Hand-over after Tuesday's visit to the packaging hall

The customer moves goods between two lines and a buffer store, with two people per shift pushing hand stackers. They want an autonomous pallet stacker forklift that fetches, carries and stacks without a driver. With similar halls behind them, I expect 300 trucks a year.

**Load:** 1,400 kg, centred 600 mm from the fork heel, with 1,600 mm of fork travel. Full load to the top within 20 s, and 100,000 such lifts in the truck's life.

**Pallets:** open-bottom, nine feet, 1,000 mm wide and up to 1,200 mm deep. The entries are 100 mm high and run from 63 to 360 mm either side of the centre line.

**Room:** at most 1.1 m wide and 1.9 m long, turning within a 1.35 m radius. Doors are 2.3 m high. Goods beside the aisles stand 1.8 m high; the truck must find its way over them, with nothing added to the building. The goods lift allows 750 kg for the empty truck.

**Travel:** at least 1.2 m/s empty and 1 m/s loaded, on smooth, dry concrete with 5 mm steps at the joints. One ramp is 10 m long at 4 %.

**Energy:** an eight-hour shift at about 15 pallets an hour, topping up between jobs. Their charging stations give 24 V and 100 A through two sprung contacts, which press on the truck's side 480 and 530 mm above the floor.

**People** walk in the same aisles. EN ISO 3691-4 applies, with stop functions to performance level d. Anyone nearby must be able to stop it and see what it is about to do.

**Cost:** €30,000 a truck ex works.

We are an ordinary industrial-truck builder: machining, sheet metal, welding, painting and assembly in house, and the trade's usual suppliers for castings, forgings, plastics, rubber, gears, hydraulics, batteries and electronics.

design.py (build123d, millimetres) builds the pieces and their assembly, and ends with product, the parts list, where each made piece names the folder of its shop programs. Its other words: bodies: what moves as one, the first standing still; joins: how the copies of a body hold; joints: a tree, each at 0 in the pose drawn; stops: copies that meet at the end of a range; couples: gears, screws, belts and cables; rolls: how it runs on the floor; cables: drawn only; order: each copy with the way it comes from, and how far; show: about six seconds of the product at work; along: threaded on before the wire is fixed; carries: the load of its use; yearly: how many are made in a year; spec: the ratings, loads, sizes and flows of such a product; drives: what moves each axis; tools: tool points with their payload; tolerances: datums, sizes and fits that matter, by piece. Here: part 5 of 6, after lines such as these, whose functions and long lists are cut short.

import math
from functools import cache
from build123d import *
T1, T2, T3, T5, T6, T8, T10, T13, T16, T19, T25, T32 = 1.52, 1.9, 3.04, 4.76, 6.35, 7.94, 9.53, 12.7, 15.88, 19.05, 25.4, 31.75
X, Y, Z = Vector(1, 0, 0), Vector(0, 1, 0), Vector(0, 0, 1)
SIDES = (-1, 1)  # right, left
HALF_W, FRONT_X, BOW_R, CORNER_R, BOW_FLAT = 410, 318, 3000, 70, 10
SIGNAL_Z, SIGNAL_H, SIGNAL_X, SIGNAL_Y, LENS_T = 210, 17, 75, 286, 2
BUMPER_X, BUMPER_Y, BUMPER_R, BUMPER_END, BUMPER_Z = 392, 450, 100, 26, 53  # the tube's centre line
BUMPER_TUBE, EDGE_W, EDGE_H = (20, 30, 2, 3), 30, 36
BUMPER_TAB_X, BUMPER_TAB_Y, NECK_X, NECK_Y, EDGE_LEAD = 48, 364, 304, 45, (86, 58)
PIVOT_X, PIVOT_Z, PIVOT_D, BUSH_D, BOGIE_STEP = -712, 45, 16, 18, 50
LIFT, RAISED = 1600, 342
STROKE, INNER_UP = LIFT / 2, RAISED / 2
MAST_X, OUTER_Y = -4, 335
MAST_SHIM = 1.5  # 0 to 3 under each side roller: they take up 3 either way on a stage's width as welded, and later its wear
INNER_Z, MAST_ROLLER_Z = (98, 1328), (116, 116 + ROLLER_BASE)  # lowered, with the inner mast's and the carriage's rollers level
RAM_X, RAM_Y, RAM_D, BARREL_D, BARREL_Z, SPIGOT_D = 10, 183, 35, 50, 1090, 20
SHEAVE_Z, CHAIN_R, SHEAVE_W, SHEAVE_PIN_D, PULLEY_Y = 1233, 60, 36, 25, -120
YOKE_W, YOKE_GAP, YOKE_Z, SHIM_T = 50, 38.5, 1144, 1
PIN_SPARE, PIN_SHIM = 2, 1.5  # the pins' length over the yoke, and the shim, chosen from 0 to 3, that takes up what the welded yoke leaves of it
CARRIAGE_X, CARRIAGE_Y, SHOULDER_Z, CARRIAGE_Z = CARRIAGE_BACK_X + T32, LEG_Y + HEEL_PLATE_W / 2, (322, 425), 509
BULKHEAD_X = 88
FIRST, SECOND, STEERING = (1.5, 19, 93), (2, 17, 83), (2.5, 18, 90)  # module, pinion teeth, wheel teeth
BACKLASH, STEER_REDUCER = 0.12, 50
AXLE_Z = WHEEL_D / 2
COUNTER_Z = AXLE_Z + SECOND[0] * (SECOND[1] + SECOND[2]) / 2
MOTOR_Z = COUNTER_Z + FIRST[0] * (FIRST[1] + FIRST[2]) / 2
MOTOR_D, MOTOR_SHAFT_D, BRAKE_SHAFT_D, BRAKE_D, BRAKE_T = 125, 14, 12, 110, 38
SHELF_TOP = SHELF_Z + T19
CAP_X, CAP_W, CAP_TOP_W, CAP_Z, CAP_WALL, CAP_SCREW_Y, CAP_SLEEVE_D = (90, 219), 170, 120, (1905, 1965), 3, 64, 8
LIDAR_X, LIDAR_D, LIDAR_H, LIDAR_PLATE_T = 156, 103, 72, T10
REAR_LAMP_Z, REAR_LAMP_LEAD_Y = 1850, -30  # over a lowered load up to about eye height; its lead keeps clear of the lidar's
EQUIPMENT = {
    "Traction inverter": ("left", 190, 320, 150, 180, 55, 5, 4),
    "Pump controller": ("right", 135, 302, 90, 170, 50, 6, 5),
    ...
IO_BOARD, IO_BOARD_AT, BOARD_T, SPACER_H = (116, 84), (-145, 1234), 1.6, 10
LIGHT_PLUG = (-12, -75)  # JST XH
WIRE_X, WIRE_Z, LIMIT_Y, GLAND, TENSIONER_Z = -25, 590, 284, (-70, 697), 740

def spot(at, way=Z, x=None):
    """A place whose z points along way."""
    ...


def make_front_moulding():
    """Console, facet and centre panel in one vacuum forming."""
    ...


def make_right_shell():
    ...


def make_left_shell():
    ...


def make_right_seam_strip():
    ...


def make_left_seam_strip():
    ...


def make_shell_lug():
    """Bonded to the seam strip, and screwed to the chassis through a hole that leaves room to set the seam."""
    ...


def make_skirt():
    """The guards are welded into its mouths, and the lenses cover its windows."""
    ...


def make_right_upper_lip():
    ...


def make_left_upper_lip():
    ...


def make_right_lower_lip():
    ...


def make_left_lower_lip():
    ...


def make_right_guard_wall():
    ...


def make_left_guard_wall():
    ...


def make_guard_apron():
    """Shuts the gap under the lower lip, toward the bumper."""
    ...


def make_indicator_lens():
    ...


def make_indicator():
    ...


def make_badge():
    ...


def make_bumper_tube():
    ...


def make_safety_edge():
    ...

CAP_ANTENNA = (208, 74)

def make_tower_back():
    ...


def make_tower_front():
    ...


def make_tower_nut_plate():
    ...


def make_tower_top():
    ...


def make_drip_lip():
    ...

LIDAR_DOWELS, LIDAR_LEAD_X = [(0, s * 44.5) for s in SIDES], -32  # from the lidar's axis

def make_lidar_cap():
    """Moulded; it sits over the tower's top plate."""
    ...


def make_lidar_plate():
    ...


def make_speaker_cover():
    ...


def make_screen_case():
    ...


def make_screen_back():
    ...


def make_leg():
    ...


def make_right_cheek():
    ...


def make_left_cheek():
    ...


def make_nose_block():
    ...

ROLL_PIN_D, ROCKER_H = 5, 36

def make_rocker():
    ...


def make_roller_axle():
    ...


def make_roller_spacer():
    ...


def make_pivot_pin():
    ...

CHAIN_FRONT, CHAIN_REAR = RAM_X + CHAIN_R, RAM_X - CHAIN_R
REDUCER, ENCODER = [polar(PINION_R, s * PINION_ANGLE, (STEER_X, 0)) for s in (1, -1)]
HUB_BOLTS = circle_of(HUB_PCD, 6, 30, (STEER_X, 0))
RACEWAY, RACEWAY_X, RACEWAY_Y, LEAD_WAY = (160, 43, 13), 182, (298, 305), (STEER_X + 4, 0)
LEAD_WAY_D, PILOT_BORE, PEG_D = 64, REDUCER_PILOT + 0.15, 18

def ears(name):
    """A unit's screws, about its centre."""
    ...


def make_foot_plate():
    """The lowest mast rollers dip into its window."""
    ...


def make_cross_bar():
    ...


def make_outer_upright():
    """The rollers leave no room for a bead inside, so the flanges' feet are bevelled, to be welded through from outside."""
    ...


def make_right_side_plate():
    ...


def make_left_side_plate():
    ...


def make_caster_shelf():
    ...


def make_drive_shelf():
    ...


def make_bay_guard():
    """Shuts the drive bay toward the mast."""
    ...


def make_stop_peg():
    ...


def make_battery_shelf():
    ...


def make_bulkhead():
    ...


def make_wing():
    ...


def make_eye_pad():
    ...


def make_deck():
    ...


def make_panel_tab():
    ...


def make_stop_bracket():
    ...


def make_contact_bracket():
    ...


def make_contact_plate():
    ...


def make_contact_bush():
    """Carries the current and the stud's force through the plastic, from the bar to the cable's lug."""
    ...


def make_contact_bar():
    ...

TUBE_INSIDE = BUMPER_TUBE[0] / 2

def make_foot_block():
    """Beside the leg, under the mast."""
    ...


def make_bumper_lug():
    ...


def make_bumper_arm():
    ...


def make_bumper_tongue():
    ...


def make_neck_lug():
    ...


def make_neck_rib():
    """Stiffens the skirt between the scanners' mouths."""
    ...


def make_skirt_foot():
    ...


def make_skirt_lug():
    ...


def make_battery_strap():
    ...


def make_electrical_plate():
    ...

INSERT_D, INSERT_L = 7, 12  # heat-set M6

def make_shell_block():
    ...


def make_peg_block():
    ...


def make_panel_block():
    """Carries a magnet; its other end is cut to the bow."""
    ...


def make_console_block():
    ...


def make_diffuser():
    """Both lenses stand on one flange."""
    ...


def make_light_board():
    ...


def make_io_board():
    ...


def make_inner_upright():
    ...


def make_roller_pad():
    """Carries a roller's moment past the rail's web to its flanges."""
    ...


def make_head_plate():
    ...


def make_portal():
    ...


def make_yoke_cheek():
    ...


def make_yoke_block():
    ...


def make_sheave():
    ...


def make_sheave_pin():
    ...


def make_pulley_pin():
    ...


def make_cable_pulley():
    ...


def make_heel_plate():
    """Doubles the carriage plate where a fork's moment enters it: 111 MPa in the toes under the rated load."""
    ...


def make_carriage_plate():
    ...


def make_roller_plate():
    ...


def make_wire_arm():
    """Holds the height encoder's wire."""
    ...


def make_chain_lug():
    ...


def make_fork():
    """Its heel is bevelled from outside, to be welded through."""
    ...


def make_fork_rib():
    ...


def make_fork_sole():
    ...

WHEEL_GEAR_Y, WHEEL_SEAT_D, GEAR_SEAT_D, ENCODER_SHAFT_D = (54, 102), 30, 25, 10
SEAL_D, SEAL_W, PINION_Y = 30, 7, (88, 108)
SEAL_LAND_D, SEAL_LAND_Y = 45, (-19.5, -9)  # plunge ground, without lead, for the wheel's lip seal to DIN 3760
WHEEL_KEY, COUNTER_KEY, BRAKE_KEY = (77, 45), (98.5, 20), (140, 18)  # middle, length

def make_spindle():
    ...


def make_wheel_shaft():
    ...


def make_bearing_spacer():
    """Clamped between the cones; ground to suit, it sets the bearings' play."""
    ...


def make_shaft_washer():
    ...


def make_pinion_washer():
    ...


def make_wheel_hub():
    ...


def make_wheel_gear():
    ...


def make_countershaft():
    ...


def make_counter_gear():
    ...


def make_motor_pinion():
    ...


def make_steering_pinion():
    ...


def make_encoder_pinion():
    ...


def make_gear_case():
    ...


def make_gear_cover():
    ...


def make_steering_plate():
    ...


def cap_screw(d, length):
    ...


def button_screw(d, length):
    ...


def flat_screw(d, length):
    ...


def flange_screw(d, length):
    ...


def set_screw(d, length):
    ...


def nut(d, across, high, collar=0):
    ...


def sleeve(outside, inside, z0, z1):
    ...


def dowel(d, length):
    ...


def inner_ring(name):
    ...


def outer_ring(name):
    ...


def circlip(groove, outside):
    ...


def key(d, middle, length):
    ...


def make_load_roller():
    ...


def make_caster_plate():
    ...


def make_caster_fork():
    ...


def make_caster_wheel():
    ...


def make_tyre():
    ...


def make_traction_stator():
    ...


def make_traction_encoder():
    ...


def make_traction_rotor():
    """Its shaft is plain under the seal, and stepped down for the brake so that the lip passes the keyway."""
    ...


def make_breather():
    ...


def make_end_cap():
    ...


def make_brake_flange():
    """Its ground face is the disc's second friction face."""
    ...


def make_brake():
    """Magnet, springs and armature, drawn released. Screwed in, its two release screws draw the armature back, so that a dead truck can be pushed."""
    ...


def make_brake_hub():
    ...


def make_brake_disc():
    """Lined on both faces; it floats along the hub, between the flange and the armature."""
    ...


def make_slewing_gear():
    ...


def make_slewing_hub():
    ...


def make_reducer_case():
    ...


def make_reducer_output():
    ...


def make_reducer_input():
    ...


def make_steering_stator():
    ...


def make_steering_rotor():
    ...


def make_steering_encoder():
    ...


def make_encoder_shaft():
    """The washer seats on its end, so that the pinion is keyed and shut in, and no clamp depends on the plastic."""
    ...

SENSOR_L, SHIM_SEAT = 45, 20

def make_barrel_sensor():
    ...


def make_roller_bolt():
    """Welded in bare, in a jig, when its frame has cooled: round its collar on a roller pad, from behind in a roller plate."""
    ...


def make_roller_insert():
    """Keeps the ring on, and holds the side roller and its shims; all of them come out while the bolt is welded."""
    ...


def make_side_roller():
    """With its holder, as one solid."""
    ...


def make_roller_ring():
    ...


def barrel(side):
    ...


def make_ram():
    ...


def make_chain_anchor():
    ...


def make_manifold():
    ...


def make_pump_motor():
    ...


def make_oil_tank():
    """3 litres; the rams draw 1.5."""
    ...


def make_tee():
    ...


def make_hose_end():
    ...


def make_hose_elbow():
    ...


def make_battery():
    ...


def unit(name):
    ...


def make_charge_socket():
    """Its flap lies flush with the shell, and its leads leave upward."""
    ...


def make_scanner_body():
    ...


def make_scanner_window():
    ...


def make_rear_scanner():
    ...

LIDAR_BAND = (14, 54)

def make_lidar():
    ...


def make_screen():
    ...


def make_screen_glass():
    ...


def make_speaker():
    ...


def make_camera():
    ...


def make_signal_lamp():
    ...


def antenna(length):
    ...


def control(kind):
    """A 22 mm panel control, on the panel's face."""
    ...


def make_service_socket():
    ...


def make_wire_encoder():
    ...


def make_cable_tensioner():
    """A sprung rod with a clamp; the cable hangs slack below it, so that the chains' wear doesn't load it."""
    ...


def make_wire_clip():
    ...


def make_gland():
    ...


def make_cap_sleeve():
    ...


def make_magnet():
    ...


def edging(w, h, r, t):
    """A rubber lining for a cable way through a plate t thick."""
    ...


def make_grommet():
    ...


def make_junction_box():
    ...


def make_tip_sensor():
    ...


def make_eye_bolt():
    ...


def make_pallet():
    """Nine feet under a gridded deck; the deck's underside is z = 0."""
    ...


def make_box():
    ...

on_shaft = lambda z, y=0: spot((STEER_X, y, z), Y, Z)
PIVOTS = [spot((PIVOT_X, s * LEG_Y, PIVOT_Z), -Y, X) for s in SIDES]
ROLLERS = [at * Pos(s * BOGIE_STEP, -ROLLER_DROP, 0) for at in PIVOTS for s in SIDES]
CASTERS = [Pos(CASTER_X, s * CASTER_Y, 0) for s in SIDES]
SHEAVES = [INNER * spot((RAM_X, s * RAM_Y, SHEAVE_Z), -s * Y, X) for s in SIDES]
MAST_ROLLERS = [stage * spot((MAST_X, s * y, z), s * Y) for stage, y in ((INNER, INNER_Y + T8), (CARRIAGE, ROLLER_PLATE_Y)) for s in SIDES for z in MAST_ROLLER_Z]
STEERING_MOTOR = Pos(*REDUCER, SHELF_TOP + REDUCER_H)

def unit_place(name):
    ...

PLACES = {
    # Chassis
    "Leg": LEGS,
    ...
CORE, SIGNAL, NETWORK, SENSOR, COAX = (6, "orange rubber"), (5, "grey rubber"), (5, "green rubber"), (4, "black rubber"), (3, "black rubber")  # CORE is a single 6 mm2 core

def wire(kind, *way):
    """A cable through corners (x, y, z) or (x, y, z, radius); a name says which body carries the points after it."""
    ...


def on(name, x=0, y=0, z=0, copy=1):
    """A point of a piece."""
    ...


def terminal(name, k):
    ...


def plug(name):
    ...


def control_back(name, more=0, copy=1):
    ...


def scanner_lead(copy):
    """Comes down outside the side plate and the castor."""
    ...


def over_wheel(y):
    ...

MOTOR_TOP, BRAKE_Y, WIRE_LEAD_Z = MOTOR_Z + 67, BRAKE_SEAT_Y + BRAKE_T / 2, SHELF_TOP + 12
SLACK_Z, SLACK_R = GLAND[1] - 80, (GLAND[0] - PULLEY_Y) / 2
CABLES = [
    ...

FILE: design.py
    wire(SENSOR, terminal("Logic fuses", 1), (154, -250, 1304), (154, -250, 1276), (154, -320, 1276), (126, -320, 1276), (126, -320, 480), (250, -320, 480), (250, -282, 480), (250, -282, 346), (250, -254, 346), (250, -254, 256), (222, -254, 256), terminal("Steering drive", 9)),  # steering drive's logic supply
    wire(SENSOR, terminal("Safety controller", 14), (170, -264, 1200), (170, -264, 1172), (170, -188, 1172), (170, -188, 1274), (202, -188, 1274), (202, 78, 1274), (174, 78, 1274), (174, 210, 1274), (174, 210, 1304), terminal("Precharge unit", 1)),  # precharge relay's coil
    wire(SENSOR, terminal("Safety controller", 13), (174, -284, 1201), (174, -192, 1201), (174, -192, 1230), (216, -192, 1230), (216, 118, 1230), (216, 118, 1148), terminal("Main contactor", 3)),  # main contactor's coil
    wire(SENSOR, terminal("Safety controller", 0), (172, -302, 1267), (172, -330, 1267), (143, -330, 1267), (143, -330, 1221), control_back("Stop button")),  # right stop
    wire(SENSOR, terminal("Safety controller", 1), (212, -284, 1267), (212, 328, 1267), (212, 328, 1221), (143, 328, 1221), control_back("Stop button", copy=2)),  # left stop
    wire(SENSOR, terminal("Safety controller", 2), (210, -264, 1267), (210, -264, 1196), (210, 0, 1196), (210, 0, 1161), control_back("Stop button", copy=3)),  # front stop
    wire(SENSOR, terminal("Safety controller", 3), (178, -246, 1267), (178, -176, 1267), (178, -176, 1118), (178, 284, 1118), (216, 284, 1118), control_back("Reset button", 12), control_back("Reset button")),  # reset
    wire(SENSOR, terminal("Safety controller", 4), (172, -302, 1245), (172, -302, 1278), (206, -302, 1278), (206, 314, 1278), (206, 314, 770), (206, 362, 770), (86, 362, 770), (86, 362, 58), (EDGE_LEAD[0], BUMPER_Y + TUBE_INSIDE, EDGE_LEAD[1])),  # bumper edge
    wire(SIGNAL, terminal("Safety controller", 8), (176, -302, 1223), (176, -302, 1260), (212, -302, 1260), (212, -302, 1184), (216, -364, 1184), *scanner_lead(1)),  # right scanner
    wire(SIGNAL, terminal("Safety controller", 5), (180, -284, 1245), (180, -284, 1208), (180, -186, 1208), (180, -186, 1262), (216, -186, 1262), (216, 312, 1262), (216, 312, 770), (216, 364, 770), *scanner_lead(2)),  # left scanner
    wire(SIGNAL, terminal("Safety controller", 10), (208, -264, 1223), (208, 72, 1223), (256, 72, 1223), (256, 72, 1156), (256, 296, 1156), (256, 296, 302), (256, 246, 302), (209, 246, 302), terminal("Traction inverter", 8)),  # inverter's safe torque off
    wire(SIGNAL, terminal("Safety controller", 11), (186, -246, 1224), (186, -246, 1272), (186, -312, 1272), (186, -312, 702), (186, 102, 702), (186, 102, 560), (186, 186, 560), terminal("Safety drive module", 0)),  # safety bus and the module's supply
    wire(SENSOR, terminal("Safety drive module", 4), (152, 204, 528), (152, 204, 486), (152, 42, 486), (256, 42, 486), (256, -300, 486), (256, -300, 404), (214, -300, 404), (214, -266, 404), (214, -266, 224), (242, -266, 224), terminal("Steering drive", 10)),  # steering's safe torque off
    wire(SENSOR, terminal("Safety drive module", 3), (148, 186, 528), (148, 72, 528), (190, 72, 528), (190, 72, 498), (190, -282, 498), (190, -282, 424), (100, -282, 424), (100, -282, 248), (100, -254, 248), (134, -254, 248), terminal("Pump controller", 10)),  # pump's enable and the lowering valve's supply
    wire(SIGNAL, terminal("Safety controller", 9), (180, -284, 1223), (180, -320, 1223), (134, -320, 1223), (134, -320, 500), (276, -320, 500), (276, -94, 500), on("Steering encoder", 29, 0, 26)),  # steering angle
    wire(SIGNAL, terminal("Safety controller", 6), (190, -264, 1245), (190, -306, 1245), (190, -306, 708), (190, 90, 708), (154, 90, 708), (154, 90, 486), (30, 90, WIRE_LEAD_Z), (30, 0, WIRE_LEAD_Z), on("Height encoder", 20, 0, 12)),  # fork height
    wire(NETWORK, terminal("Safety controller", 7), (188, -246, 1245), (188, -86, 1245), (188, -86, 1184), (188, 101, 1184), (188, 101, 1234), terminal("Network switch", 3)),  # safety controller to switch
    wire(NETWORK, terminal("Network switch", 2), (170, 139, 1263), (170, 139, 1218), (170, 198, 1218), terminal("Navigation computer", 0)),  # computer to switch
    wire(NETWORK, terminal("Network switch", 0), (186, 101, 1263), (186, 101, 1228), (186, 138, 1228), (186, 138, 1176), (186, 44, 1176), (124, 44, 1176), (124, 44, 1726), (124, 0, 1726), on("Navigation lidar", LIDAR_LEAD_X)),  # lidar
    wire(NETWORK, terminal("Network switch", 1), (196, 120, 1263), (196, 120, 1184), (124, 120, 1184), (124, 52, 1184), (124, 52, 1743), (124, 0, 1743), on("Camera")),  # camera
    wire(NETWORK, terminal("Network switch", 4), (180, 120, 1234), (180, 120, 1184), (180, 0, 1184), (180, 0, 1528), on("Screen", z=-26)),  # screen
    wire(NETWORK, terminal("Network switch", 5), (158, 139, 1234), (158, 139, 1134), (110, 139, 1134), (110, 304, 1134), (110, 304, 442), (74, 304, 442), (74, 194, 442), (74, 194, 62), (-1, 194, 62), (-1, 140, 62), on("Rear scanner", -26, 140, 62), on("Rear scanner", -26, 25, 62)),  # rear lidar
    wire(SENSOR, terminal("Navigation computer", 1), (166, 218, 1218), (166, 218, 1176), (194, 218, 1176), (194, 38, 1176), (140, 38, 1176), (140, 38, 1746), (140, 0, 1746), on("Speaker", z=-24)),  # speaker
    wire(COAX, terminal("Navigation computer", 2), (170, 236, 1218), (170, 236, 1270), (170, 76, 1270), (170, 76, 1182), (170, 15, 1182), (170, 15, CAP_Z[0] + 20), (CAP_ANTENNA[0], 15, CAP_Z[0] + 20), on("Long antenna", z=-20), on("Long antenna", z=-8)),  # antenna
    wire(COAX, terminal("Navigation computer", 7), (164, 218, 1182), (164, 218, 1138), (164, 32, 1138), (140, 32, 1138), (140, 32, 1508), (140, 8, 1508), (224, 8, 1508), (224, -155, 1508), (224, -155, 1435), on("Short antenna", z=-8)),  # antenna
    wire(SENSOR, terminal("Navigation computer", 3), (180, 256, 1218), (180, 212, 1218), on("Service socket", z=-28), on("Service socket", z=-18)),  # service socket
    wire(SENSOR, terminal("Navigation computer", 9), (166, 256, 1182), (166, 256, 1142), (216, 256, 1142), (216, 140, 1142), control_back("Start button", 12), control_back("Start button")),  # start
    wire(SENSOR, terminal("Navigation computer", 5), (170, 294, 1218), (170, 322, 1218), (170, 322, 1252), (170, 280, 1252), control_back("Mode switch", 12), control_back("Mode switch")),  # mode
    wire(SENSOR, terminal("Pump controller", 8), (116, -260, 284), (60, -260, 284), (60, -310, 284), (60, -310, 444), (60, -282, 444), (114, -282, 444), (114, -282, 680), (254, -282, 680), on("Pump manifold", 30, -18, 78)),  # lowering valve
    wire(SENSOR, plug("charge"), (166, -164, 1204), (166, -164, 1238), (214, -164, 1238), (214, 298, 1238), (214, 298, 620), (214, 234, 620), terminal("Charge contactor", 2)),  # charge contactor's coil
    wire(SENSOR, plug("light"), (146, -145, 1204), (146, -145, 1174), (146, -314, 1174), (146, -314, 695), (190, -314, 695), (190, -12, 695), on("Light board", *LIGHT_PLUG)),  # light board
    wire(SENSOR, plug("right indicator"), (152, -126, 1204), (152, -126, 1176), (152, -320, 1176), (152, -320, 770), (152, -352, 770), (180, -352, 770), (180, -352, 210), (100, -352, 210), (100, T3 + 5 - HALF_W, SIGNAL_Z)),  # right indicator
    wire(SENSOR, plug("left indicator"), (182, -107, 1204), (182, -107, 1124), (182, 328, 1124), (182, 328, 1046), (182, 356, 1046), (100, 356, 1046), (100, 356, 210), (100, HALF_W - T3 - 5, SIGNAL_Z)),  # left indicator
    wire(SENSOR, plug("signal lamp"), (130, -183, 1204), (130, -183, 1178), (130, REAR_LAMP_LEAD_Y, 1178), (130, REAR_LAMP_LEAD_Y, REAR_LAMP_Z), on("Signal lamp", -REAR_LAMP_LEAD_Y)),  # signal lamp, up the tower
    wire(SENSOR, plug("lower limit"), (198, -104, 1264), (198, -104, 1168), (232, -104, 1168), (232, 320, 1168), (232, 320, 497), (154, 320, 497), (154, 284, 497), on("Limit switch", z=SENSOR_L + 8)),  # lower limit
    wire(SENSOR, plug("upper limit"), (194, -121, 1264), (194, -121, 1134), (194, 284, 1134), (164, 284, 1134), (164, 284, 1297), on("Limit switch", z=SENSOR_L + 8, copy=2)),  # upper limit
    wire(SIGNAL, plug("carriage"), (160, -141, 1264), (160, -141, 1180), (160, -310, 1180), (160, -310, 697), (160, -70, 697), on("Cable gland", z=20), (CHAIN_FRONT, *GLAND), (CHAIN_FRONT, GLAND[0], SLACK_Z, SLACK_R), (CHAIN_FRONT, PULLEY_Y, SLACK_Z, SLACK_R), *over_wheel(PULLEY_Y), on("Junction box", 0, 31, CHAIN_REAR - CARRIAGE_X)),  # to the carriage: a slack loop, the tensioner, the pulley
]


if __name__ == "__main__":
    assembly = Compound(children=[
        *[at * make_leg() for at in PLACES["Leg"]],  # Leg
        *[at * make_right_cheek() for at in PLACES["Right cheek"]],  # Right cheek
        *[at * make_left_cheek() for at in PLACES["Left cheek"]],  # Left cheek
        *[at * make_nose_block() for at in PLACES["Nose block"]],  # Nose block
        *[at * make_cross_bar() for at in PLACES["Cross bar"]],  # Cross bar
        *[at * make_foot_plate() for at in PLACES["Foot plate"]],  # Foot plate
        *[at * make_foot_block() for at in PLACES["Foot block"]],  # Foot block
        *[at * make_bumper_lug() for at in PLACES["Bumper lug"]],  # Bumper lug
        *[at * make_outer_upright() for at in PLACES["Outer upright"]],  # Outer upright
        *[at * make_right_side_plate() for at in PLACES["Right side plate"]],  # Right side plate
        *[at * make_left_side_plate() for at in PLACES["Left side plate"]],  # Left side plate
        *[at * make_caster_shelf() for at in PLACES["Caster shelf"]],  # Caster shelf
        *[at * make_drive_shelf() for at in PLACES["Drive shelf"]],  # Drive shelf
        *[at * make_bay_guard() for at in PLACES["Bay guard"]],  # Bay guard
        *[at * make_bulkhead() for at in PLACES["Bulkhead"]],  # Bulkhead
        *[at * make_battery_shelf() for at in PLACES["Battery shelf"]],  # Battery shelf
        *[at * make_wing() for at in PLACES["Wing"]],  # Wing
        *[at * make_eye_pad() for at in PLACES["Eye pad"]],  # Eye pad
        *[at * make_deck() for at in PLACES["Deck"]],  # Deck
        *[at * make_panel_tab() for at in PLACES["Panel tab"]],  # Panel tab
        *[at * make_stop_bracket() for at in PLACES["Stop bracket"]],  # Stop bracket
        *[at * make_contact_bracket() for at in PLACES["Contact bracket"]],  # Contact bracket
        *[at * edging(*RACEWAY, T19) for at in PLACES["Drive shelf edging"]],  # Drive shelf edging
        *[at * edging(*RACEWAY, T6) for at in PLACES["Battery shelf edging"]],  # Battery shelf edging
        *[at * edging(LEAD_WAY_D, LEAD_WAY_D, LEAD_WAY_D / 2, T19) for at in PLACES["Motor lead grommet"]],  # Motor lead grommet
        *[at * make_eye_bolt() for at in PLACES["Eye bolt"]],  # Eye bolt
        *[at * sleeve(BUSH_D, PIVOT_D, -5, 5) for at in PLACES["Pivot bush"]],  # Pivot bush
        *[at * make_pivot_pin() for at in PLACES["Pivot pin"]],  # Pivot pin
        *[at * make_rocker() for at in PLACES["Rocker"]],  # Rocker
        *[at * sleeve(ROLL_PIN_D, 3, -ROCKER_H, 0) for at in PLACES["Roll pin"]],  # Roll pin
        *[at * make_roller_axle() for at in PLACES["Roller axle"]],  # Roller axle
        *[at * make_roller_spacer() for at in PLACES["Roller spacer"]],  # Roller spacer
        *[at * make_load_roller() for at in PLACES["Load roller"]],  # Load roller
        *[at * inner_ring("6204") for at in PLACES["Roller bearing inner"]],  # Roller bearing inner
        *[at * outer_ring("6204") for at in PLACES["Roller bearing outer"]],  # Roller bearing outer
        *[at * make_caster_plate() for at in PLACES["Caster plate"]],  # Caster plate
        *[at * make_caster_fork() for at in PLACES["Caster fork"]],  # Caster fork
        *[at * make_caster_wheel() for at in PLACES["Caster wheel"]],  # Caster wheel
        *[at * cap_screw(10, 25) for at in PLACES["Caster screw"]],  # Caster screw
        *[at * make_gear_case() for at in PLACES["Gear case"]],  # Gear case
        *[at * make_gear_cover() for at in PLACES["Gear cover"]],  # Gear cover
        *[at * dowel(6, 20) for at in PLACES["Cover dowel"]],  # Cover dowel
        *[at * cap_screw(6, 30) for at in PLACES["Cover screw"]],  # Cover screw
        *[at * set_screw(12, 12) for at in PLACES["Filler plug"]],  # Filler plug
        *[at * make_breather() for at in PLACES["Breather"]],  # Breather
        *[at * make_spindle() for at in PLACES["Spindle"]],  # Spindle
        *[at * cap_screw(8, 25) for at in PLACES["Spindle screw"]],  # Spindle screw
        *[at * outer_ring("32007") for at in PLACES["Wheel bearing cup"]],  # Wheel bearing cup
        *[at * inner_ring("32007") for at in PLACES["Wheel bearing cone"]],  # Wheel bearing cone
        *[at * sleeve(62, SEAL_LAND_D, 0, 7) for at in PLACES["Wheel seal"]],  # Wheel seal
        *[at * make_wheel_shaft() for at in PLACES["Wheel shaft"]],  # Wheel shaft
        *[at * make_bearing_spacer() for at in PLACES["Bearing spacer"]],  # Bearing spacer
        *[at * key(WHEEL_SEAT_D, *WHEEL_KEY) for at in PLACES["Wheel key"]],  # Wheel key
        *[at * make_wheel_gear() for at in PLACES["Wheel gear"]],  # Wheel gear
        *[at * make_shaft_washer() for at in PLACES["Shaft washer"]],  # Shaft washer
        *[at * flat_screw(8, 30) for at in PLACES["Shaft screw"]],  # Shaft screw
        *[at * make_wheel_hub() for at in PLACES["Wheel hub"]],  # Wheel hub
        *[at * make_tyre() for at in PLACES["Drive tyre"]],  # Drive tyre
        *[at * cap_screw(10, 20) for at in PLACES["Wheel screw"]],  # Wheel screw
        *[at * make_countershaft() for at in PLACES["Countershaft"]],  # Countershaft
        *[at * key(GEAR_SEAT_D, *COUNTER_KEY) for at in PLACES["Counter key"]],  # Counter key
        *[at * make_counter_gear() for at in PLACES["Counter gear"]],  # Counter gear
        *[at * sleeve(24, 17.1, 0, 1) for at in PLACES["Counter shim"]],  # Counter shim
        *[at * inner_ring("6203") for at in PLACES["Counter bearing inner"]],  # Counter bearing inner
        *[at * outer_ring("6203") for at in PLACES["Counter bearing outer"]],  # Counter bearing outer
        *[at * make_end_cap() for at in PLACES["End cap"]],  # End cap
        *[at * make_traction_stator() for at in PLACES["Traction motor stator"]],  # Traction motor stator
        *[at * make_traction_rotor() for at in PLACES["Traction motor rotor"]],  # Traction motor rotor
        *[at * make_traction_encoder() for at in PLACES["Traction encoder"]],  # Traction encoder
        *[at * cap_screw(8, 25) for at in PLACES["Motor screw"]],  # Motor screw
        *[at * make_motor_pinion() for at in PLACES["Motor pinion"]],  # Motor pinion
        *[at * circlip(13.4, 19) for at in PLACES["Pinion circlip"]],  # Pinion circlip
        *[at * sleeve(SEAL_D, MOTOR_SHAFT_D, 0, SEAL_W) for at in PLACES["Pinion seal"]],  # Pinion seal
        *[at * make_brake_flange() for at in PLACES["Brake flange"]],  # Brake flange
        *[at * make_brake() for at in PLACES["Brake"]],  # Brake
        *[at * key(BRAKE_SHAFT_D, *BRAKE_KEY) for at in PLACES["Brake key"]],  # Brake key
        *[at * make_brake_hub() for at in PLACES["Brake hub"]],  # Brake hub
        *[at * make_brake_disc() for at in PLACES["Brake disc"]],  # Brake disc
        *[at * circlip(11.5, 17) for at in PLACES["Brake circlip"]],  # Brake circlip
        *[at * cap_screw(5, 45) for at in PLACES["Brake screw"]],  # Brake screw
        *[at * make_steering_plate() for at in PLACES["Steering plate"]],  # Steering plate
        *[at * flat_screw(10, 35) for at in PLACES["Hanger screw"]],  # Hanger screw
        *[at * make_slewing_gear() for at in PLACES["Slewing gear"]],  # Slewing gear
        *[at * make_slewing_hub() for at in PLACES["Slewing hub"]],  # Slewing hub
        *[at * cap_screw(8, 35) for at in PLACES["Ring screw"]],  # Ring screw
        *[at * cap_screw(10, 35) for at in PLACES["Hub screw"]],  # Hub screw
        *[at * make_stop_peg() for at in PLACES["Stop peg"]],  # Stop peg
        *[at * make_barrel_sensor() for at in PLACES["Home switch"]],  # Home switch
        *[at * make_reducer_case() for at in PLACES["Steering reducer case"]],  # Steering reducer case
        *[at * make_reducer_output() for at in PLACES["Steering reducer output"]],  # Steering reducer output
        *[at * make_reducer_input() for at in PLACES["Steering reducer input"]],  # Steering reducer input
        *[at * cap_screw(6, 20) for at in PLACES["Reducer screw"]],  # Reducer screw
        *[at * make_steering_pinion() for at in PLACES["Steering pinion"]],  # Steering pinion
        *[at * make_pinion_washer() for at in PLACES["Pinion washer"]],  # Pinion washer
        *[at * cap_screw(6, 20) for at in PLACES["Pinion screw with thread lock"]],  # Pinion screw with thread lock
        *[at * make_steering_stator() for at in PLACES["Steering motor stator"]],  # Steering motor stator
        *[at * make_steering_rotor() for at in PLACES["Steering motor rotor"]],  # Steering motor rotor
        *[at * cap_screw(5, 16) for at in PLACES["Servo screw"]],  # Servo screw
        *[at * make_steering_encoder() for at in PLACES["Steering encoder"]],  # Steering encoder
        *[at * make_encoder_shaft() for at in PLACES["Encoder shaft"]],  # Encoder shaft
        *[at * make_encoder_pinion() for at in PLACES["Encoder pinion"]],  # Encoder pinion
        *[at * sleeve(20, 4.3, 0, 1.5) for at in PLACES["Encoder washer"]],  # Encoder washer
        *[at * cap_screw(4, 10) for at in PLACES["Encoder end screw"]],  # Encoder end screw
        *[at * cap_screw(6, 20) for at in PLACES["Encoder screw"]],  # Encoder screw
        *[at * make_inner_upright() for at in PLACES["Inner upright"]],  # Inner upright
        *[at * make_roller_pad() for at in PLACES["Roller pad"]],  # Roller pad
        *[at * make_head_plate() for at in PLACES["Head plate"]],  # Head plate
        *[at * make_portal() for at in PLACES["Portal"]],  # Portal
        *[at * make_yoke_cheek() for at in PLACES["Yoke cheek"]],  # Yoke cheek
        *[at * make_yoke_block() for at in PLACES["Yoke block"]],  # Yoke block
        *[at * set_screw(6, 16) for at in PLACES["Ram set screw"]],  # Ram set screw
        *[at * make_roller_bolt() for at in PLACES["Mast roller bolt"]],  # Mast roller bolt
        *[at * make_roller_ring() for at in PLACES["Mast roller ring"]],  # Mast roller ring
        *[at * make_roller_insert() for at in PLACES["Mast roller insert"]],  # Mast roller insert
        *[at * sleeve(21, 15, 0, MAST_SHIM) for at in PLACES["Mast roller shim"]],  # Mast roller shim
        *[at * make_side_roller() for at in PLACES["Mast side roller"]],  # Mast side roller
        *[at * make_sheave() for at in PLACES["Sheave"]],  # Sheave
        *[at * inner_ring("6305") for at in PLACES["Sheave bearing inner"]],  # Sheave bearing inner
        *[at * outer_ring("6305") for at in PLACES["Sheave bearing outer"]],  # Sheave bearing outer
        *[at * sleeve(33, 25.1, 0, SHIM_T) for at in PLACES["Sheave shim"]],  # Sheave shim
        *[at * make_pulley_pin() for at in PLACES["Pulley pin"]],  # Pulley pin
        *[at * make_sheave_pin() for at in PLACES["Sheave pin"]],  # Sheave pin
        *[at * sleeve(35, 25.1, 0, PIN_SHIM) for at in PLACES["Pin shim"]],  # Pin shim
        *[at * circlip(23.9, 32) for at in PLACES["Sheave circlip"]],  # Sheave circlip
        *[at * make_cable_pulley() for at in PLACES["Cable pulley"]],  # Cable pulley
        *[at * circlip(19, 27) for at in PLACES["Pulley circlip"]],  # Pulley circlip
        *[at * barrel(-1) for at in PLACES["Right cylinder barrel"]],  # Right cylinder barrel
        *[at * barrel(1) for at in PLACES["Left cylinder barrel"]],  # Left cylinder barrel
        *[at * make_ram() for at in PLACES["Right cylinder ram"]],  # Right cylinder ram
        *[at * make_ram() for at in PLACES["Left cylinder ram"]],  # Left cylinder ram
        *[at * set_screw(6, 16) for at in PLACES["Barrel set screw"]],  # Barrel set screw
        *[at * make_chain_anchor() for at in PLACES["Chain anchor"]],  # Chain anchor
        *[at * nut(12, 18, 10.8, 3.6) for at in PLACES["Anchor nut"]],  # Anchor nut
        *[at * nut(12, 18, 6) for at in PLACES["Anchor lock nut"]],  # Anchor lock nut
        *[at * make_manifold() for at in PLACES["Pump manifold"]],  # Pump manifold
        *[at * make_pump_motor() for at in PLACES["Pump motor"]],  # Pump motor
        *[at * cap_screw(6, 150) for at in PLACES["Tie bolt"]],  # Tie bolt
        *[at * make_oil_tank() for at in PLACES["Oil tank"]],  # Oil tank
        *[at * cap_screw(10, 20) for at in PLACES["Pack screw with thread lock"]],  # Pack screw with thread lock
        *[at * make_tee() for at in PLACES["Hose tee"]],  # Hose tee
        *[at * make_hose_end() for at in PLACES["Hose end"]],  # Hose end
        *[at * make_hose_elbow() for at in PLACES["Hose elbow"]],  # Hose elbow
        *[at * make_wire_encoder() for at in PLACES["Height encoder"]],  # Height encoder
        *[at * make_wire_clip() for at in PLACES["Wire clip"]],  # Wire clip
        *[at * make_barrel_sensor() for at in PLACES["Limit switch"]],  # Limit switch
        *[at * make_gland() for at in PLACES["Cable gland"]],  # Cable gland
        *[at * make_cable_tensioner() for at in PLACES["Cable tensioner"]],  # Cable tensioner
        *[at * cap_screw(5, 10) for at in PLACES["Tensioner screw"]],  # Tensioner screw
        *[at * make_carriage_plate() for at in PLACES["Carriage plate"]],  # Carriage plate
        *[at * make_heel_plate() for at in PLACES["Heel plate"]],  # Heel plate
        *[at * make_roller_plate() for at in PLACES["Roller plate"]],  # Roller plate
        *[at * make_wire_arm() for at in PLACES["Wire arm"]],  # Wire arm
        *[at * make_chain_lug() for at in PLACES["Chain lug"]],  # Chain lug
        *[at * make_fork() for at in PLACES["Fork"]],  # Fork
        *[at * make_fork_rib() for at in PLACES["Fork rib"]],  # Fork rib
        *[at * make_fork_sole() for at in PLACES["Fork sole"]],  # Fork sole
        *[at * make_tip_sensor() for at in PLACES["Fork tip sensor"]],  # Fork tip sensor
        *[at * flat_screw(4, 16) for at in PLACES["Tip screw"]],  # Tip screw
        *[at * make_barrel_sensor() for at in PLACES["Pallet sensor"]],  # Pallet sensor
        *[at * nut(12, 18, 6) for at in PLACES["Sensor nut"]],  # Sensor nut
        *[at * make_junction_box() for at in PLACES["Junction box"]],  # Junction box
        *[at * cap_screw(5, 10) for at in PLACES["Junction screw"]],  # Junction screw
        *[at * make_pallet() for at in PLACES["Pallet"]],  # Pallet
        *[at * make_box() for at in PLACES["Box"]],  # Box
        *[at * unit("Traction inverter") for at in PLACES["Traction inverter"]],  # Traction inverter
        *[at * unit("Pump controller") for at in PLACES["Pump controller"]],  # Pump controller
        *[at * unit("Steering drive") for at in PLACES["Steering drive"]],  # Steering drive
        *[at * unit("Steering fuse") for at in PLACES["Steering fuse"]],  # Steering fuse
        *[at * unit("Charge contactor") for at in PLACES["Charge contactor"]],  # Charge contactor
        *[at * unit("Main fuse") for at in PLACES["Main fuse"]],  # Main fuse
        *[at * unit("Main contactor") for at in PLACES["Main contactor"]],  # Main contactor
        *[at * unit("Isolator") for at in PLACES["Isolator"]],  # Isolator
        *[at * unit("Minus bar") for at in PLACES["Minus bar"]],  # Minus bar
        *[at * unit("Converter") for at in PLACES["Converter"]],  # Converter
        *[at * unit("Safety controller") for at in PLACES["Safety controller"]],  # Safety controller
        *[at * unit("Navigation computer") for at in PLACES["Navigation computer"]],  # Navigation computer
        *[at * unit("Network switch") for at in PLACES["Network switch"]],  # Network switch
        *[at * unit("Precharge unit") for at in PLACES["Precharge unit"]],  # Precharge unit
        *[at * unit("Logic fuses") for at in PLACES["Logic fuses"]],  # Logic fuses
        *[at * unit("Safety drive module") for at in PLACES["Safety drive module"]],  # Safety drive module
        *[at * make_charge_socket() for at in PLACES["Charge socket"]],  # Charge socket
        *[at * cap_screw(5, 10) for at in PLACES["Unit screw"]],  # Unit screw
        *[at * make_electrical_plate() for at in PLACES["Electrical plate"]],  # Electrical plate
        *[at * cap_screw(6, 12) for at in PLACES["Plate screw"]],  # Plate screw
        *[at * make_io_board() for at in PLACES["IO board"]],  # IO board
        *[at * make_light_board() for at in PLACES["Light board"]],  # Light board
        *[at * sleeve(6, 3.2, 0, SPACER_H) for at in PLACES["Board spacer"]],  # Board spacer
        *[at * button_screw(3, 16) for at in PLACES["Board screw"]],  # Board screw
        *[at * button_screw(3, 18) for at in PLACES["Light screw"]],  # Light screw
        *[at * make_battery() for at in PLACES["Battery"]],  # Battery
        *[at * make_battery_strap() for at in PLACES["Battery strap"]],  # Battery strap
        *[at * button_screw(6, 16) for at in PLACES["Strap screw"]],  # Strap screw
        *[at * make_rear_scanner() for at in PLACES["Rear scanner"]],  # Rear scanner
        *[at * cap_screw(5, 10) for at in PLACES["Rear scanner screw"]],  # Rear scanner screw
        *[at * make_contact_plate() for at in PLACES["Contact plate"]],  # Contact plate
        *[at * sleeve(6, 5, -8, 0) for at in PLACES["Contact insert"]],  # Contact insert
        *[at * cap_screw(5, 10) for at in PLACES["Contact screw"]],  # Contact screw
        *[at * make_contact_bar() for at in PLACES["Contact bar"]],  # Contact bar
        *[at * flat_screw(6, 40) for at in PLACES["Contact stud"]],  # Contact stud
        *[at * make_contact_bush() for at in PLACES["Contact bush"]],  # Contact bush
        *[at * nut(6, 10, 5.2, 1.8) for at in PLACES["Contact nut"]],  # Contact nut
        *[at * control("stop") for at in PLACES["Stop button"]],  # Stop button
        *[at * control("push") for at in PLACES["Start button"]],  # Start button
        *[at * control("key") for at in PLACES["Key switch"]],  # Key switch
        *[at * control("push") for at in PLACES["Reset button"]],  # Reset button
        *[at * control("knob") for at in PLACES["Mode switch"]],  # Mode switch
        *[at * sleeve(30, 22, 0, 6) for at in PLACES["Button nut"]],  # Button nut
        *[at * make_service_socket() for at in PLACES["Service socket"]],  # Service socket
        *[at * nut(16, 19, 3) for at in PLACES["Socket nut"]],  # Socket nut
        *[at * make_tower_back() for at in PLACES["Tower back"]],  # Tower back
        *[at * make_tower_front() for at in PLACES["Tower front"]],  # Tower front
        *[at * make_tower_nut_plate() for at in PLACES["Tower nut plate"]],  # Tower nut plate
        *[at * make_tower_top() for at in PLACES["Tower top"]],  # Tower top
        *[at * make_drip_lip() for at in PLACES["Drip lip"]],  # Drip lip
        *[at * cap_screw(10, 20) for at in PLACES["Tower screw"]],  # Tower screw
        *[at * make_lidar_cap() for at in PLACES["Lidar cap"]],  # Lidar cap
        *[at * make_cap_sleeve() for at in PLACES["Cap sleeve"]],  # Cap sleeve
        *[at * cap_screw(6, 10) for at in PLACES["Cap screw"]],  # Cap screw
        *[at * make_lidar_plate() for at in PLACES["Lidar plate"]],  # Lidar plate
        *[at * dowel(4, 16) for at in PLACES["Lidar dowel"]],  # Lidar dowel
        *[at * make_lidar() for at in PLACES["Navigation lidar"]],  # Navigation lidar
        *[at * sleeve(LIDAR_D - 2, 94, *LIDAR_BAND) for at in PLACES["Lidar window"]],  # Lidar window
        *[at * cap_screw(6, 20) for at in PLACES["Lidar screw"]],  # Lidar screw
        *[at * antenna(98) for at in PLACES["Long antenna"]],  # Long antenna
        *[at * antenna(60) for at in PLACES["Short antenna"]],  # Short antenna
        *[at * make_speaker() for at in PLACES["Speaker"]],  # Speaker
        *[at * make_camera() for at in PLACES["Camera"]],  # Camera
        *[at * make_signal_lamp() for at in PLACES["Signal lamp"]],  # Signal lamp
        *[at * button_screw(4, 6) for at in PLACES["Fitting screw"]],  # Fitting screw
        *[at * make_speaker_cover() for at in PLACES["Speaker cover"]],  # Speaker cover
        *[at * make_screen_back() for at in PLACES["Screen back"]],  # Screen back
        *[at * make_screen_case() for at in PLACES["Screen case"]],  # Screen case
        *[at * make_screen() for at in PLACES["Screen"]],  # Screen
        *[at * make_screen_glass() for at in PLACES["Screen glass"]],  # Screen glass
        *[at * button_screw(4, 6) for at in PLACES["Bezel screw"]],  # Bezel screw
        *[at * button_screw(5, 6) for at in PLACES["Screen back screw"]],  # Screen back screw
        *[at * button_screw(5, 6) for at in PLACES["Side screw"]],  # Side screw
        *[at * make_skirt() for at in PLACES["Skirt"]],  # Skirt
        *[at * make_skirt_lug() for at in PLACES["Skirt lug"]],  # Skirt lug
        *[at * make_skirt_foot() for at in PLACES["Skirt foot"]],  # Skirt foot
        *[at * make_neck_lug() for at in PLACES["Neck lug"]],  # Neck lug
        *[at * make_neck_rib() for at in PLACES["Neck rib"]],  # Neck rib
        *[at * make_right_upper_lip() for at in PLACES["Right upper lip"]],  # Right upper lip
        *[at * make_right_lower_lip() for at in PLACES["Right lower lip"]],  # Right lower lip
        *[at * make_right_guard_wall() for at in PLACES["Right guard wall"]],  # Right guard wall
        *[at * make_right_shell() for at in PLACES["Right shell"]],  # Right shell
        *[at * make_right_seam_strip() for at in PLACES["Right seam strip"]],  # Right seam strip
        *[at * make_left_upper_lip() for at in PLACES["Left upper lip"]],  # Left upper lip
        *[at * make_left_lower_lip() for at in PLACES["Left lower lip"]],  # Left lower lip
        *[at * make_left_guard_wall() for at in PLACES["Left guard wall"]],  # Left guard wall
        *[at * make_guard_apron() for at in PLACES["Guard apron"]],  # Guard apron
        *[at * make_left_shell() for at in PLACES["Left shell"]],  # Left shell
        *[at * make_left_seam_strip() for at in PLACES["Left seam strip"]],  # Left seam strip
        *[at * make_grommet() for at in PLACES["Grommet"]],  # Grommet
        *[at * make_scanner_body() for at in PLACES["Safety scanner"]],  # Safety scanner
        *[at * make_scanner_window() for at in PLACES["Scanner window"]],  # Scanner window
        *[at * button_screw(4, 10) for at in PLACES["Scanner screw"]],  # Scanner screw
        *[at * make_indicator() for at in PLACES["Indicator"]],  # Indicator
        *[at * make_indicator_lens() for at in PLACES["Indicator lens"]],  # Indicator lens
        *[at * button_screw(6, 12) for at in PLACES["Skirt screw"]],  # Skirt screw
        *[at * button_screw(8, 16) for at in PLACES["Skirt foot screw"]],  # Skirt foot screw
        *[at * make_bumper_tube() for at in PLACES["Bumper tube"]],  # Bumper tube
        *[at * sleeve(6, 4, 0, BUMPER_TUBE[0] + 2) for at in PLACES["Lead sleeve"]],  # Lead sleeve
        *[at * make_safety_edge() for at in PLACES["Safety edge"]],  # Safety edge
        *[at * make_bumper_arm() for at in PLACES["Bumper arm"]],  # Bumper arm
        *[at * make_bumper_tongue() for at in PLACES["Bumper tongue"]],  # Bumper tongue
        *[at * button_screw(8, 16) for at in PLACES["Bumper screw"]],  # Bumper screw
        *[at * button_screw(8, 20) for at in PLACES["Bumper arm screw"]],  # Bumper arm screw

        *[at * make_front_moulding() for at in PLACES["Front moulding"]],  # Front moulding
        *[at * make_badge() for at in PLACES["Badge"]],  # Badge
        *[at * make_diffuser() for at in PLACES["Diffuser"]],  # Diffuser
        *[at * make_panel_block() for at in PLACES["Panel block"]],  # Panel block
        *[at * make_magnet() for at in PLACES["Panel magnet"]],  # Panel magnet
        *[at * make_console_block() for at in PLACES["Console block"]],  # Console block
        *[at * make_shell_block() for at in PLACES["Shell block"]],  # Shell block
        *[at * make_peg_block() for at in PLACES["Peg block"]],  # Peg block
        *[at * dowel(8, 70) for at in PLACES["Shell peg"]],  # Shell peg
        *[at * sleeve(INSERT_D, 6, -INSERT_L, 0) for at in PLACES["Cover insert"]],  # Cover insert
        *[at * button_screw(6, 16) for at in PLACES["Shell screw"]],  # Shell screw
        *[at * button_screw(6, 30) for at in PLACES["Top screw"]],  # Top screw
        *[at * make_shell_lug() for at in PLACES["Shell lug"]],  # Shell lug
        *[at * flange_screw(6, 8) for at in PLACES["Lug screw"]],  # Lug screw
        *[at * button_screw(6, 16) for at in PLACES["Moulding screw"]],  # Moulding screw
    ])


def each(names):
    """Every copy of the pieces named; "Rocker-2" stands for itself."""
    return [copy for name in names.split(", ") for copy in ([f"{name}-{k + 1}" for k in range(len(PLACES[name]))] if name in PLACES else [name])]


def share(names, k, of):
    """The copies that belong to the k-th of so many like units."""
    return [copy for copies in map(each, names.split(", ")) for copy in copies[k * len(copies) // of:(k + 1) * len(copies) // of]]


def joined(how, table):
    """Pairs copies side by side: the many share out the few."""
    pairs = []
    for first, others in table.items():
        for other in others.split(", "):
            a, b = each(first), each(other)
            count = max(len(a), len(b))
            pairs += [[a[k * len(a) // count], b[k * len(b) // count], how] for k in range(count)]
    return pairs


def shell_blocks(k):
    return each("Shell block")[3 * k:3 * k + 3] + [f"Shell block-{7 + k}"]


HANDS = ("right", "left")
ROLLER_CORE = "Mast roller bolt, Mast roller insert, Mast roller shim, Mast side roller"
ROLLER_NAMES = [f"{hand} {end} roller" for hand in HANDS for end in ("outer", "inner")]
BODIES = {
    "frame": each("Leg"),
    "drive unit": each("Gear case, Gear cover, Cover dowel, Cover screw, Filler plug, Breather, Spindle, Spindle screw, Wheel bearing cup, Wheel seal, Counter bearing outer, End cap, Traction motor stator, Traction encoder, Motor screw, Pinion seal, Brake flange, Brake, Brake screw, Steering plate, Hanger screw, Slewing gear, Ring screw"),
    "drive wheel": each("Wheel shaft, Wheel bearing cone, Bearing spacer, Wheel key, Wheel gear, Shaft washer, Shaft screw, Wheel hub, Drive tyre, Wheel screw"),
    "countershaft": each("Countershaft, Counter key, Counter gear, Counter shim, Counter bearing inner"),
    "traction rotor": each("Traction motor rotor, Motor pinion, Pinion circlip, Brake key, Brake hub, Brake disc, Brake circlip"),
    "steering pinion": each("Steering reducer output, Steering pinion, Pinion washer, Pinion screw with thread lock"),
    "steering rotor": each("Steering motor rotor, Steering reducer input"),
    "encoder pinion": each("Encoder shaft, Encoder pinion, Encoder washer, Encoder end screw"),
    "inner mast": each("Inner upright, Roller pad, Head plate, Portal, Yoke cheek, Yoke block, Ram set screw, Sheave bearing inner, Sheave shim, Pulley pin, Sheave pin, Pin shim, Sheave circlip, Pulley circlip, Right cylinder ram, Left cylinder ram") + share(ROLLER_CORE, 0, 2),
    "carriage": each("Carriage plate, Heel plate, Roller plate, Wire arm, Wire clip, Chain lug, Fork, Fork rib, Fork sole, Fork tip sensor, Tip screw, Pallet sensor, Sensor nut-5, Junction box, Junction screw, Pallet, Box") + share(f"{ROLLER_CORE}, Chain anchor, Anchor nut", 1, 2),
    "cable pulley": each("Cable pulley"),
    **{f"{hand} {body}": share(names, k, 2) for k, hand in enumerate(HANDS) for body, names in (
        ("sheave", "Sheave, Sheave bearing outer"), ("caster", "Caster fork"), ("caster wheel", "Caster wheel"),
        ("bogie", "Pivot pin, Rocker, Roll pin, Roller axle, Roller spacer, Roller bearing inner"))},
    **{name: share("Load roller, Roller bearing outer", k, 4) for k, name in enumerate(ROLLER_NAMES)},
    **{f"mast roller {k + 1}": [copy] for k, copy in enumerate(each("Mast roller ring"))},
}

# The forks' heels and the outer uprights' flanges are MAG welded through their bevels, and capped with a fillet of 3; the forks take a run from inside too, at the toes.
# The heel plates' grooves are filled flush, so that the toes pass the legs.
JOINS = [
    *joined("weld", {
        "Leg": "Right cheek, Left cheek, Cross bar, Foot plate, Foot block", "Nose block": "Right cheek, Left cheek", "Foot plate": "Foot block, Outer upright", "Foot block": "Bumper lug",
        "Right side plate, Left side plate": "Foot plate, Outer upright, Caster shelf, Drive shelf, Bulkhead, Battery shelf, Wing, Eye pad, Deck, Stop bracket",
        "Right side plate": "Contact bracket", "Bay guard": "Right side plate, Left side plate", "Drive shelf": "Bay guard, Outer upright, Bulkhead, Panel tab-1, Panel tab-3", "Battery shelf": "Bulkhead, Panel tab-2, Panel tab-4", "Deck": "Bulkhead", "Eye pad": "Wing",
        "Head plate": "Inner upright, Portal, Yoke cheek", "Inner upright": "Portal, Roller pad", "Yoke block": "Yoke cheek",
        "Carriage plate": "Roller plate, Wire arm, Chain lug, Heel plate", "Heel plate": "Fork, Fork rib", "Fork": "Fork rib, Fork sole",
        "Tower back": "Tower front, Tower nut plate, Tower top", "Tower front": "Tower top, Drip lip",
        "Skirt": "Skirt lug, Skirt foot, Neck lug, Neck rib, Right upper lip, Left upper lip", "Neck lug": "Neck rib",
        "Right guard wall": "Right upper lip, Right lower lip", "Left guard wall": "Left upper lip, Left lower lip", "Right lower lip, Left lower lip": "Guard apron",
        "Bumper tube": "Bumper arm, Bumper tongue"}),
    *[[bolt, seat, "weld"] for bolt, seat in zip(each("Mast roller bolt"), each("Roller pad") + sorted(2 * each("Roller plate")))],
    *joined("press", {
        "Roller bearing outer": "Load roller", "Roll pin": "Rocker", "Spindle": "Wheel bearing cup, Wheel seal", "Sheave": "Sheave bearing outer",
        "Gear case": "Cover dowel, End cap", "Gear cover": "Pinion seal", "Countershaft": "Counter bearing inner, Counter gear", "Wheel shaft": "Wheel bearing cone, Wheel gear", "Drive shelf": "Stop peg", "Lidar plate": "Lidar dowel"}),
    *joined("press", {"Left guard wall": "Grommet", "Drive shelf": "Drive shelf edging, Motor lead grommet", "Battery shelf": "Battery shelf edging", "Bumper tube": "Lead sleeve"}),  # rubber that is pushed in and grips the edge
    *joined("press", {"Mast roller insert": "Mast roller bolt, Mast side roller", "Pump manifold": "Oil tank", "Steering motor rotor": "Steering reducer input"}),  # held by the units' own screws, band clamp and clamping hub
    *[[bush, cheek, "press"] for bush, cheek in zip(each("Pivot bush"), each("Left cheek-1, Right cheek-1, Left cheek-2, Right cheek-2"))],
    *[[axle, rocker, "press"] for k in (0, 1) for axle in share("Roller axle", k, 2) for rocker in share("Rocker", k, 2)],
    *[[insert, seat, "press"] for insert, seat in zip(each("Cover insert, Contact insert"), each("Shell block")[:6] + each("Console block, Panel block") + each("Shell block")[6:] + 2 * each("Contact plate"))],  # knurled and set with heat
    *joined("snap", {"Sheave circlip-1": "Pulley pin", "Sheave circlip-2": "Sheave pin", "Pulley circlip": "Pulley pin", "Traction motor rotor": "Pinion circlip, Brake circlip"}),
    *joined("glue", {"Front moulding": "Badge, Diffuser, Panel block, Console block", "Right shell, Left shell": "Peg block", "Right shell": "Right seam strip", "Left shell": "Left seam strip", "Peg block": "Shell peg", "Screen": "Screen glass"}),
    *[[f"{hand.title()} shell-1", copy, "glue"] for k, hand in enumerate(HANDS) for copy in shell_blocks(k)],
    *[[f"{hand.title()} seam strip-1", lug, "glue"] for k, hand in enumerate(HANDS) for lug in share("Shell lug", k, 2)],  # with methacrylate adhesive
    *[[magnet, steel, "magnet"] for magnet, steel in zip(each("Panel magnet"), 2 * each("Drive shelf, Battery strap"))],
    *joined("glue", {"Sheave bearing inner": "Sheave shim"}),  # with retaining compound, so that they go into the yoke with the sheave
    *joined("glue", {"Skirt": "Indicator, Indicator lens", "Bumper tube": "Safety edge"}),  # on acrylic foam tape, which is not drawn
    *joined("glue", {"Wheel hub": "Drive tyre"}),  # the wheel's maker casts the tyre onto the primed hub
    *joined("rests", {"Pallet": "Fork", "Box": "Pallet"}),
]


def hinge(name, on, moves, place, **more):
    return {"name": name, "type": "hinge", "on": on, "moves": moves, "at": list(place.position), "axis": list(place.z_axis.direction), **more}


along_y = lambda place: spot(place.position, Y)
TRAVEL = [-INNER_UP, STROKE - INNER_UP]
JOINTS = [
    {"name": "lift", "type": "slide", "on": "frame", "moves": "inner mast", "at": [RAM_X, 0, BARREL_Z], "axis": [0, 0, 1], "range": TRAVEL},
    {"name": "forks", "type": "slide", "on": "inner mast", "moves": "carriage", "at": [MAST_X, 0, RAISED + sum(MAST_ROLLER_Z) / 2], "axis": [0, 0, 1], "range": TRAVEL},
    hinge("steering", "frame", "drive unit", PLACES["Slewing gear"][0], range=[-90, 90]),
    hinge("traction", "drive unit", "drive wheel", on_shaft(AXLE_Z)),
    hinge("countershaft", "drive unit", "countershaft", on_shaft(COUNTER_Z)),
    hinge("traction rotor", "drive unit", "traction rotor", on_shaft(MOTOR_Z)),
    hinge("steering pinion", "frame", "steering pinion", Pos(*REDUCER, SHELF_TOP)),
    hinge("steering rotor", "frame", "steering rotor", STEERING_MOTOR),
    hinge("encoder pinion", "frame", "encoder pinion", Pos(*ENCODER, SHELF_TOP)),
    hinge("cable pulley", "inner mast", "cable pulley", along_y(PLACES["Cable pulley"][0])),
    *[joint for k, hand in enumerate(HANDS) for joint in (
        hinge(f"{hand} sheave", "inner mast", f"{hand} sheave", along_y(SHEAVES[k])),
        hinge(f"{hand} caster", "frame", f"{hand} caster", CASTERS[k] * Pos(0, 0, 150)),
        hinge(f"{hand} caster wheel", f"{hand} caster", f"{hand} caster wheel", PLACES["Caster wheel"][k]),
        hinge(f"{hand} bogie", "frame", f"{hand} bogie", along_y(PIVOTS[k]), range=[-6, 6], holds_by="load"))],  # it rocks over sills; the floor holds it level
    *[hinge(name, f"{HANDS[k // 2]} bogie", name, along_y(ROLLERS[k])) for k, name in enumerate(ROLLER_NAMES)],
    *[hinge(f"mast roller {k + 1}", "inner mast" if k < 4 else "carriage", f"mast roller {k + 1}", along_y(at)) for k, at in enumerate(MAST_ROLLERS)],
]
COUPLES = [
    {"follows": "forks", "drive": "lift", "ratio": 1, "cable": True},
    {"follows": "countershaft", "drive": "traction", "ratio": -SECOND[2] / SECOND[1], "between": ["Countershaft-1", "Wheel gear-1"]},
    {"follows": "traction rotor", "drive": "countershaft", "ratio": -FIRST[2] / FIRST[1], "between": ["Motor pinion-1", "Counter gear-1"]},
    {"follows": "steering pinion", "drive": "steering", "ratio": -STEERING[2] / STEERING[1], "between": ["Steering pinion-1", "Slewing gear-1"]},
    {"follows": "encoder pinion", "drive": "steering", "ratio": -STEERING[2] / STEERING[1], "between": ["Encoder pinion-1", "Slewing gear-1"]},
    {"follows": "steering rotor", "drive": "steering pinion", "ratio": STEER_REDUCER, "between": ["Steering reducer input-1", "Steering reducer output-1"], "unit": True},
]


def put(names, way=None, travel=100):
    """One step: the copies come from that way."""
    step = {"put": each(names) if isinstance(names, str) else names}
    return step if way is None else {**step, "from": list(way), "travel": travel}


def put_by(names, *moves):
    return {"put": each(names), "path": [list(move) for move in moves]}


def in_turn(names, way, travel=100):
    """A step for each piece named."""
    return [put(name, way, travel) for name in names.split(", ")]


def from_outside(names, travel=100):
    """Right and left copies, each from its own side; a negative travel brings them from the middle."""
    return [put(share(name, k, 2), math.copysign(1, travel) * s * Y, abs(travel)) for name in names.split(", ") for k, s in enumerate(SIDES)]


def straight_in(name, travel=60, back=False):
    """Each copy along its own axis, those that point alike together."""
    ways = {}
    for copy, at in zip(each(name), PLACES[name]):
        ways.setdefault(tuple(round(v, 6) + 0 for v in at.z_axis.direction * (-1 if back else 1)), []).append(copy)
    return [put(copies, way, travel) for way, copies in ways.items()]


def group(name, steps, way, travel):
    return [{"group": name, "steps": steps}, put([f"@{name}"], way, travel)]


def bogie(k):
    steps = [put(f"Rocker-{2 * k + 1}"), put(share("Roller axle", k, 2), -Y, 30), put(share("Roller spacer", k, 2)[::2], -Y)]
    for n in (2 * k, 2 * k + 1):
        rings = lambda m: f"Roller bearing outer-{2 * n + m}, Roller bearing inner-{2 * n + m}"
        steps += group(ROLLER_NAMES[n], [put(f"Load roller-{n + 1}"), put(rings(1), Y, 30), put(rings(2), -Y, 30)], -Y, 100)
    return group(f"{HANDS[k]} bogie", [*steps, put(share("Roller spacer", k, 2)[1::2], -Y, 30), put(f"Rocker-{2 * k + 2}", -Y, 30)], Z, 120)


def sheave(k):
    way = -SIDES[k] * Y
    rings = lambda m: f"Sheave bearing outer-{2 * k + m}, Sheave bearing inner-{2 * k + m}"
    return group(f"{HANDS[k]} sheave", [put(f"Sheave-{k + 1}"), put(rings(1), -way, 30), put(rings(2), way, 30), put(f"Sheave shim-{2 * k + 1}", -way, 30), put(f"Sheave shim-{2 * k + 2}", way, 30)], -X, 120)


def unit_screws(name):
    first = sum(len(ears(other)) for other in list(EQUIPMENT)[:list(EQUIPMENT).index(name)])
    return each("Unit screw")[first:first + len(ears(name))]


def fit_units(*walls):
    return [put(copies, unit_place(name).z_axis.direction, 70) for name, unit in EQUIPMENT.items() if unit[0] in walls for copies in (name, unit_screws(name))]


def mast_rollers(first, parts=("roller ring", "roller insert", "roller shim", "side roller")):
    return [put(f"Mast {what}-{k + 1}, Mast {what}-{k + 2}", MAST_ROLLERS[k].z_axis.direction, 50) for what in parts for k in (first, first + 2)]


CHASSIS = [
    put("Cross bar"), *from_outside("Leg"), put("Right cheek", -Y, 30), put("Left cheek", Y, 30), *in_turn("Nose block, Foot plate, Outer upright", Z), put("Foot block", -Z, 40), *from_outside("Bumper lug", 60),
    put("Right side plate", -Y), put("Left side plate", Y), *in_turn("Bay guard, Caster shelf, Drive shelf, Bulkhead, Battery shelf, Panel tab", X, 350), *from_outside("Wing, Stop bracket"), put("Contact bracket", -Y),
    *in_turn("Eye pad, Deck, Eye bolt, Drive shelf edging, Battery shelf edging", Z), put("Pivot bush-1, Pivot bush-3", Y, 20), put("Pivot bush-2, Pivot bush-4", -Y, 20),
    *bogie(0), *bogie(1), *from_outside("Pivot pin", 130), put("Roll pin", Z),
    *[put(share("Caster plate, Caster fork, Caster wheel", k, 2), X, 250) for k in (0, 1)], put("Caster screw", Z, 40),
    *in_turn("Rear scanner, Rear scanner screw", -X), *fit_units("left", "right", "bay"),
    *group("charging contacts", [put("Contact plate"), *in_turn("Contact bar, Contact stud", -Y, 40), *in_turn("Contact insert, Contact bush, Contact nut", Y, 30)], -Y, 60), put("Contact screw", Y, 30),
]
# The gear case is filled with semi-fluid grease. Its joints and through threads take anaerobic sealant, and its screws and all set screws thread lock; neither is drawn
DRIVE_UNIT = [
    put("Gear case"), *in_turn("Spindle, Spindle screw", -Y), put("Wheel bearing cup-1, Wheel bearing cone-1", -Y), put("Wheel seal", -Y), put("Wheel shaft", -Y, 130),  # a sleeve through the spindle backs the cone
    put("Bearing spacer", Y, 120), put("Wheel bearing cup-2, Wheel bearing cone-2", Y), put_by("Wheel key-1", Z * 6, Y * 70), put_by("Wheel key-2", Z * -6, Y * 70),
    *group("countershaft", [put("Countershaft"), put("Counter bearing outer-1, Counter bearing inner-1", -Y, 30)], Y, 120),
    put("Traction motor stator, Traction motor rotor, Traction encoder", -Y, 130), *in_turn("Motor screw, Wheel gear, Shaft washer, Shaft screw", Y, 120),
    put_by("Counter key-1", Z * 6, Y * 80), put_by("Counter key-2", Z * -6, Y * 80), *in_turn("Counter gear, Motor pinion, Pinion circlip, Counter shim, Cover dowel", Y), put("Counter bearing outer-2, Counter bearing inner-2", Y),
    put("End cap", -Y, 30),  # until now an anvil has stood in its bore, under the countershaft
    *group("gear cover", [put("Gear cover"), put("Pinion seal", -Y)], Y, 60),
    *in_turn("Cover screw, Filler plug, Breather", Y), put("Brake key", Z, 20), *in_turn("Brake flange, Brake hub, Brake circlip, Brake disc, Brake, Brake screw", Y),
    *group("drive wheel", [put("Wheel hub"), put("Drive tyre", -Y)], -Y, 100), put("Wheel screw", -Y),
    *in_turn("Steering plate, Hanger screw", Z), put("Slewing gear, Slewing hub", Z), put("Ring screw", Z),
]
STEERING_GEAR = [
    *[put_by(copy, Z * 75, X * math.copysign(200, x - BULKHEAD_X)) for copy, (x, y) in zip(each("Hub screw"), HUB_BOLTS)], *in_turn("Stop peg, Home switch, Motor lead grommet", Z, 80), *[put_by(f"Sensor nut-{k + 1}", Z * -36, Y * 30 * s, X * 220) for k, s in enumerate(SIDES)],
    *group("steering reducer", [put("Steering reducer case, Steering reducer output, Steering reducer input"), *in_turn("Steering pinion, Pinion washer, Pinion screw with thread lock", -Z, 40)], Z, 330),
    put("Reducer screw", Z, 40), put("Steering motor stator, Steering motor rotor", Z, 200), put("Servo screw", Z, 130),
    {"group": "steering encoder", "steps": [put("Steering encoder, Encoder shaft"), *in_turn("Encoder pinion, Encoder washer, Encoder end screw", -Z, 40)]}, put_by("@steering encoder", Z * 100, X * 120),
    put_by("Encoder screw-1, Encoder screw-2", Z * 70, X * 120), put("Height encoder", -X), put("Encoder screw-3, Encoder screw-4", Z, 100),
    *group("power pack", [put("Pump manifold"), *in_turn("Pump motor, Tie bolt", -Y, 160), put("Oil tank", Y), put("Hose elbow-3", -Z, 30)], X, 250), put("Pack screw with thread lock", -X, 40), put("Limit switch", X, 60), put("Sensor nut-3, Sensor nut-4", X, 30), put_by("Cable gland", X * 40, Y * 70, X * 200),
    *in_turn("Cable tensioner, Tensioner screw", -X, 40),
]
FORK_CARRIAGE = [
    put("Carriage plate"), *in_turn("Roller plate, Chain lug", X), put("Wire arm", Z), put("Wire clip", -Z, 30), *in_turn("Heel plate, Fork rib, Fork", -X, 500), put("Fork sole", -Z), *mast_rollers(4, ["roller bolt"]), *mast_rollers(4),
    put(share("Chain anchor", 1, 2), Z), put(share("Anchor nut", 1, 2), -Z, 40), put("Fork tip sensor", -Z), put("Tip screw", Z), *in_turn("Pallet sensor, Junction box, Junction screw", X), put("Sensor nut-5", X, 30),
]
INNER_MAST = [
    put("Head plate"), *in_turn("Inner upright, Yoke cheek, Yoke block", -Z), put("Portal", X), *from_outside("Roller pad", 50), *mast_rollers(0, ["roller bolt"]), *mast_rollers(0), *sheave(0), *sheave(1),
    put("Pulley pin", Y, 130), put("Sheave pin", -Y), *from_outside("Pin shim, Sheave circlip", 20), *in_turn("Cable pulley, Pulley circlip", Y, 40),
    *group("carriage", FORK_CARRIAGE, -Z, 650),
]
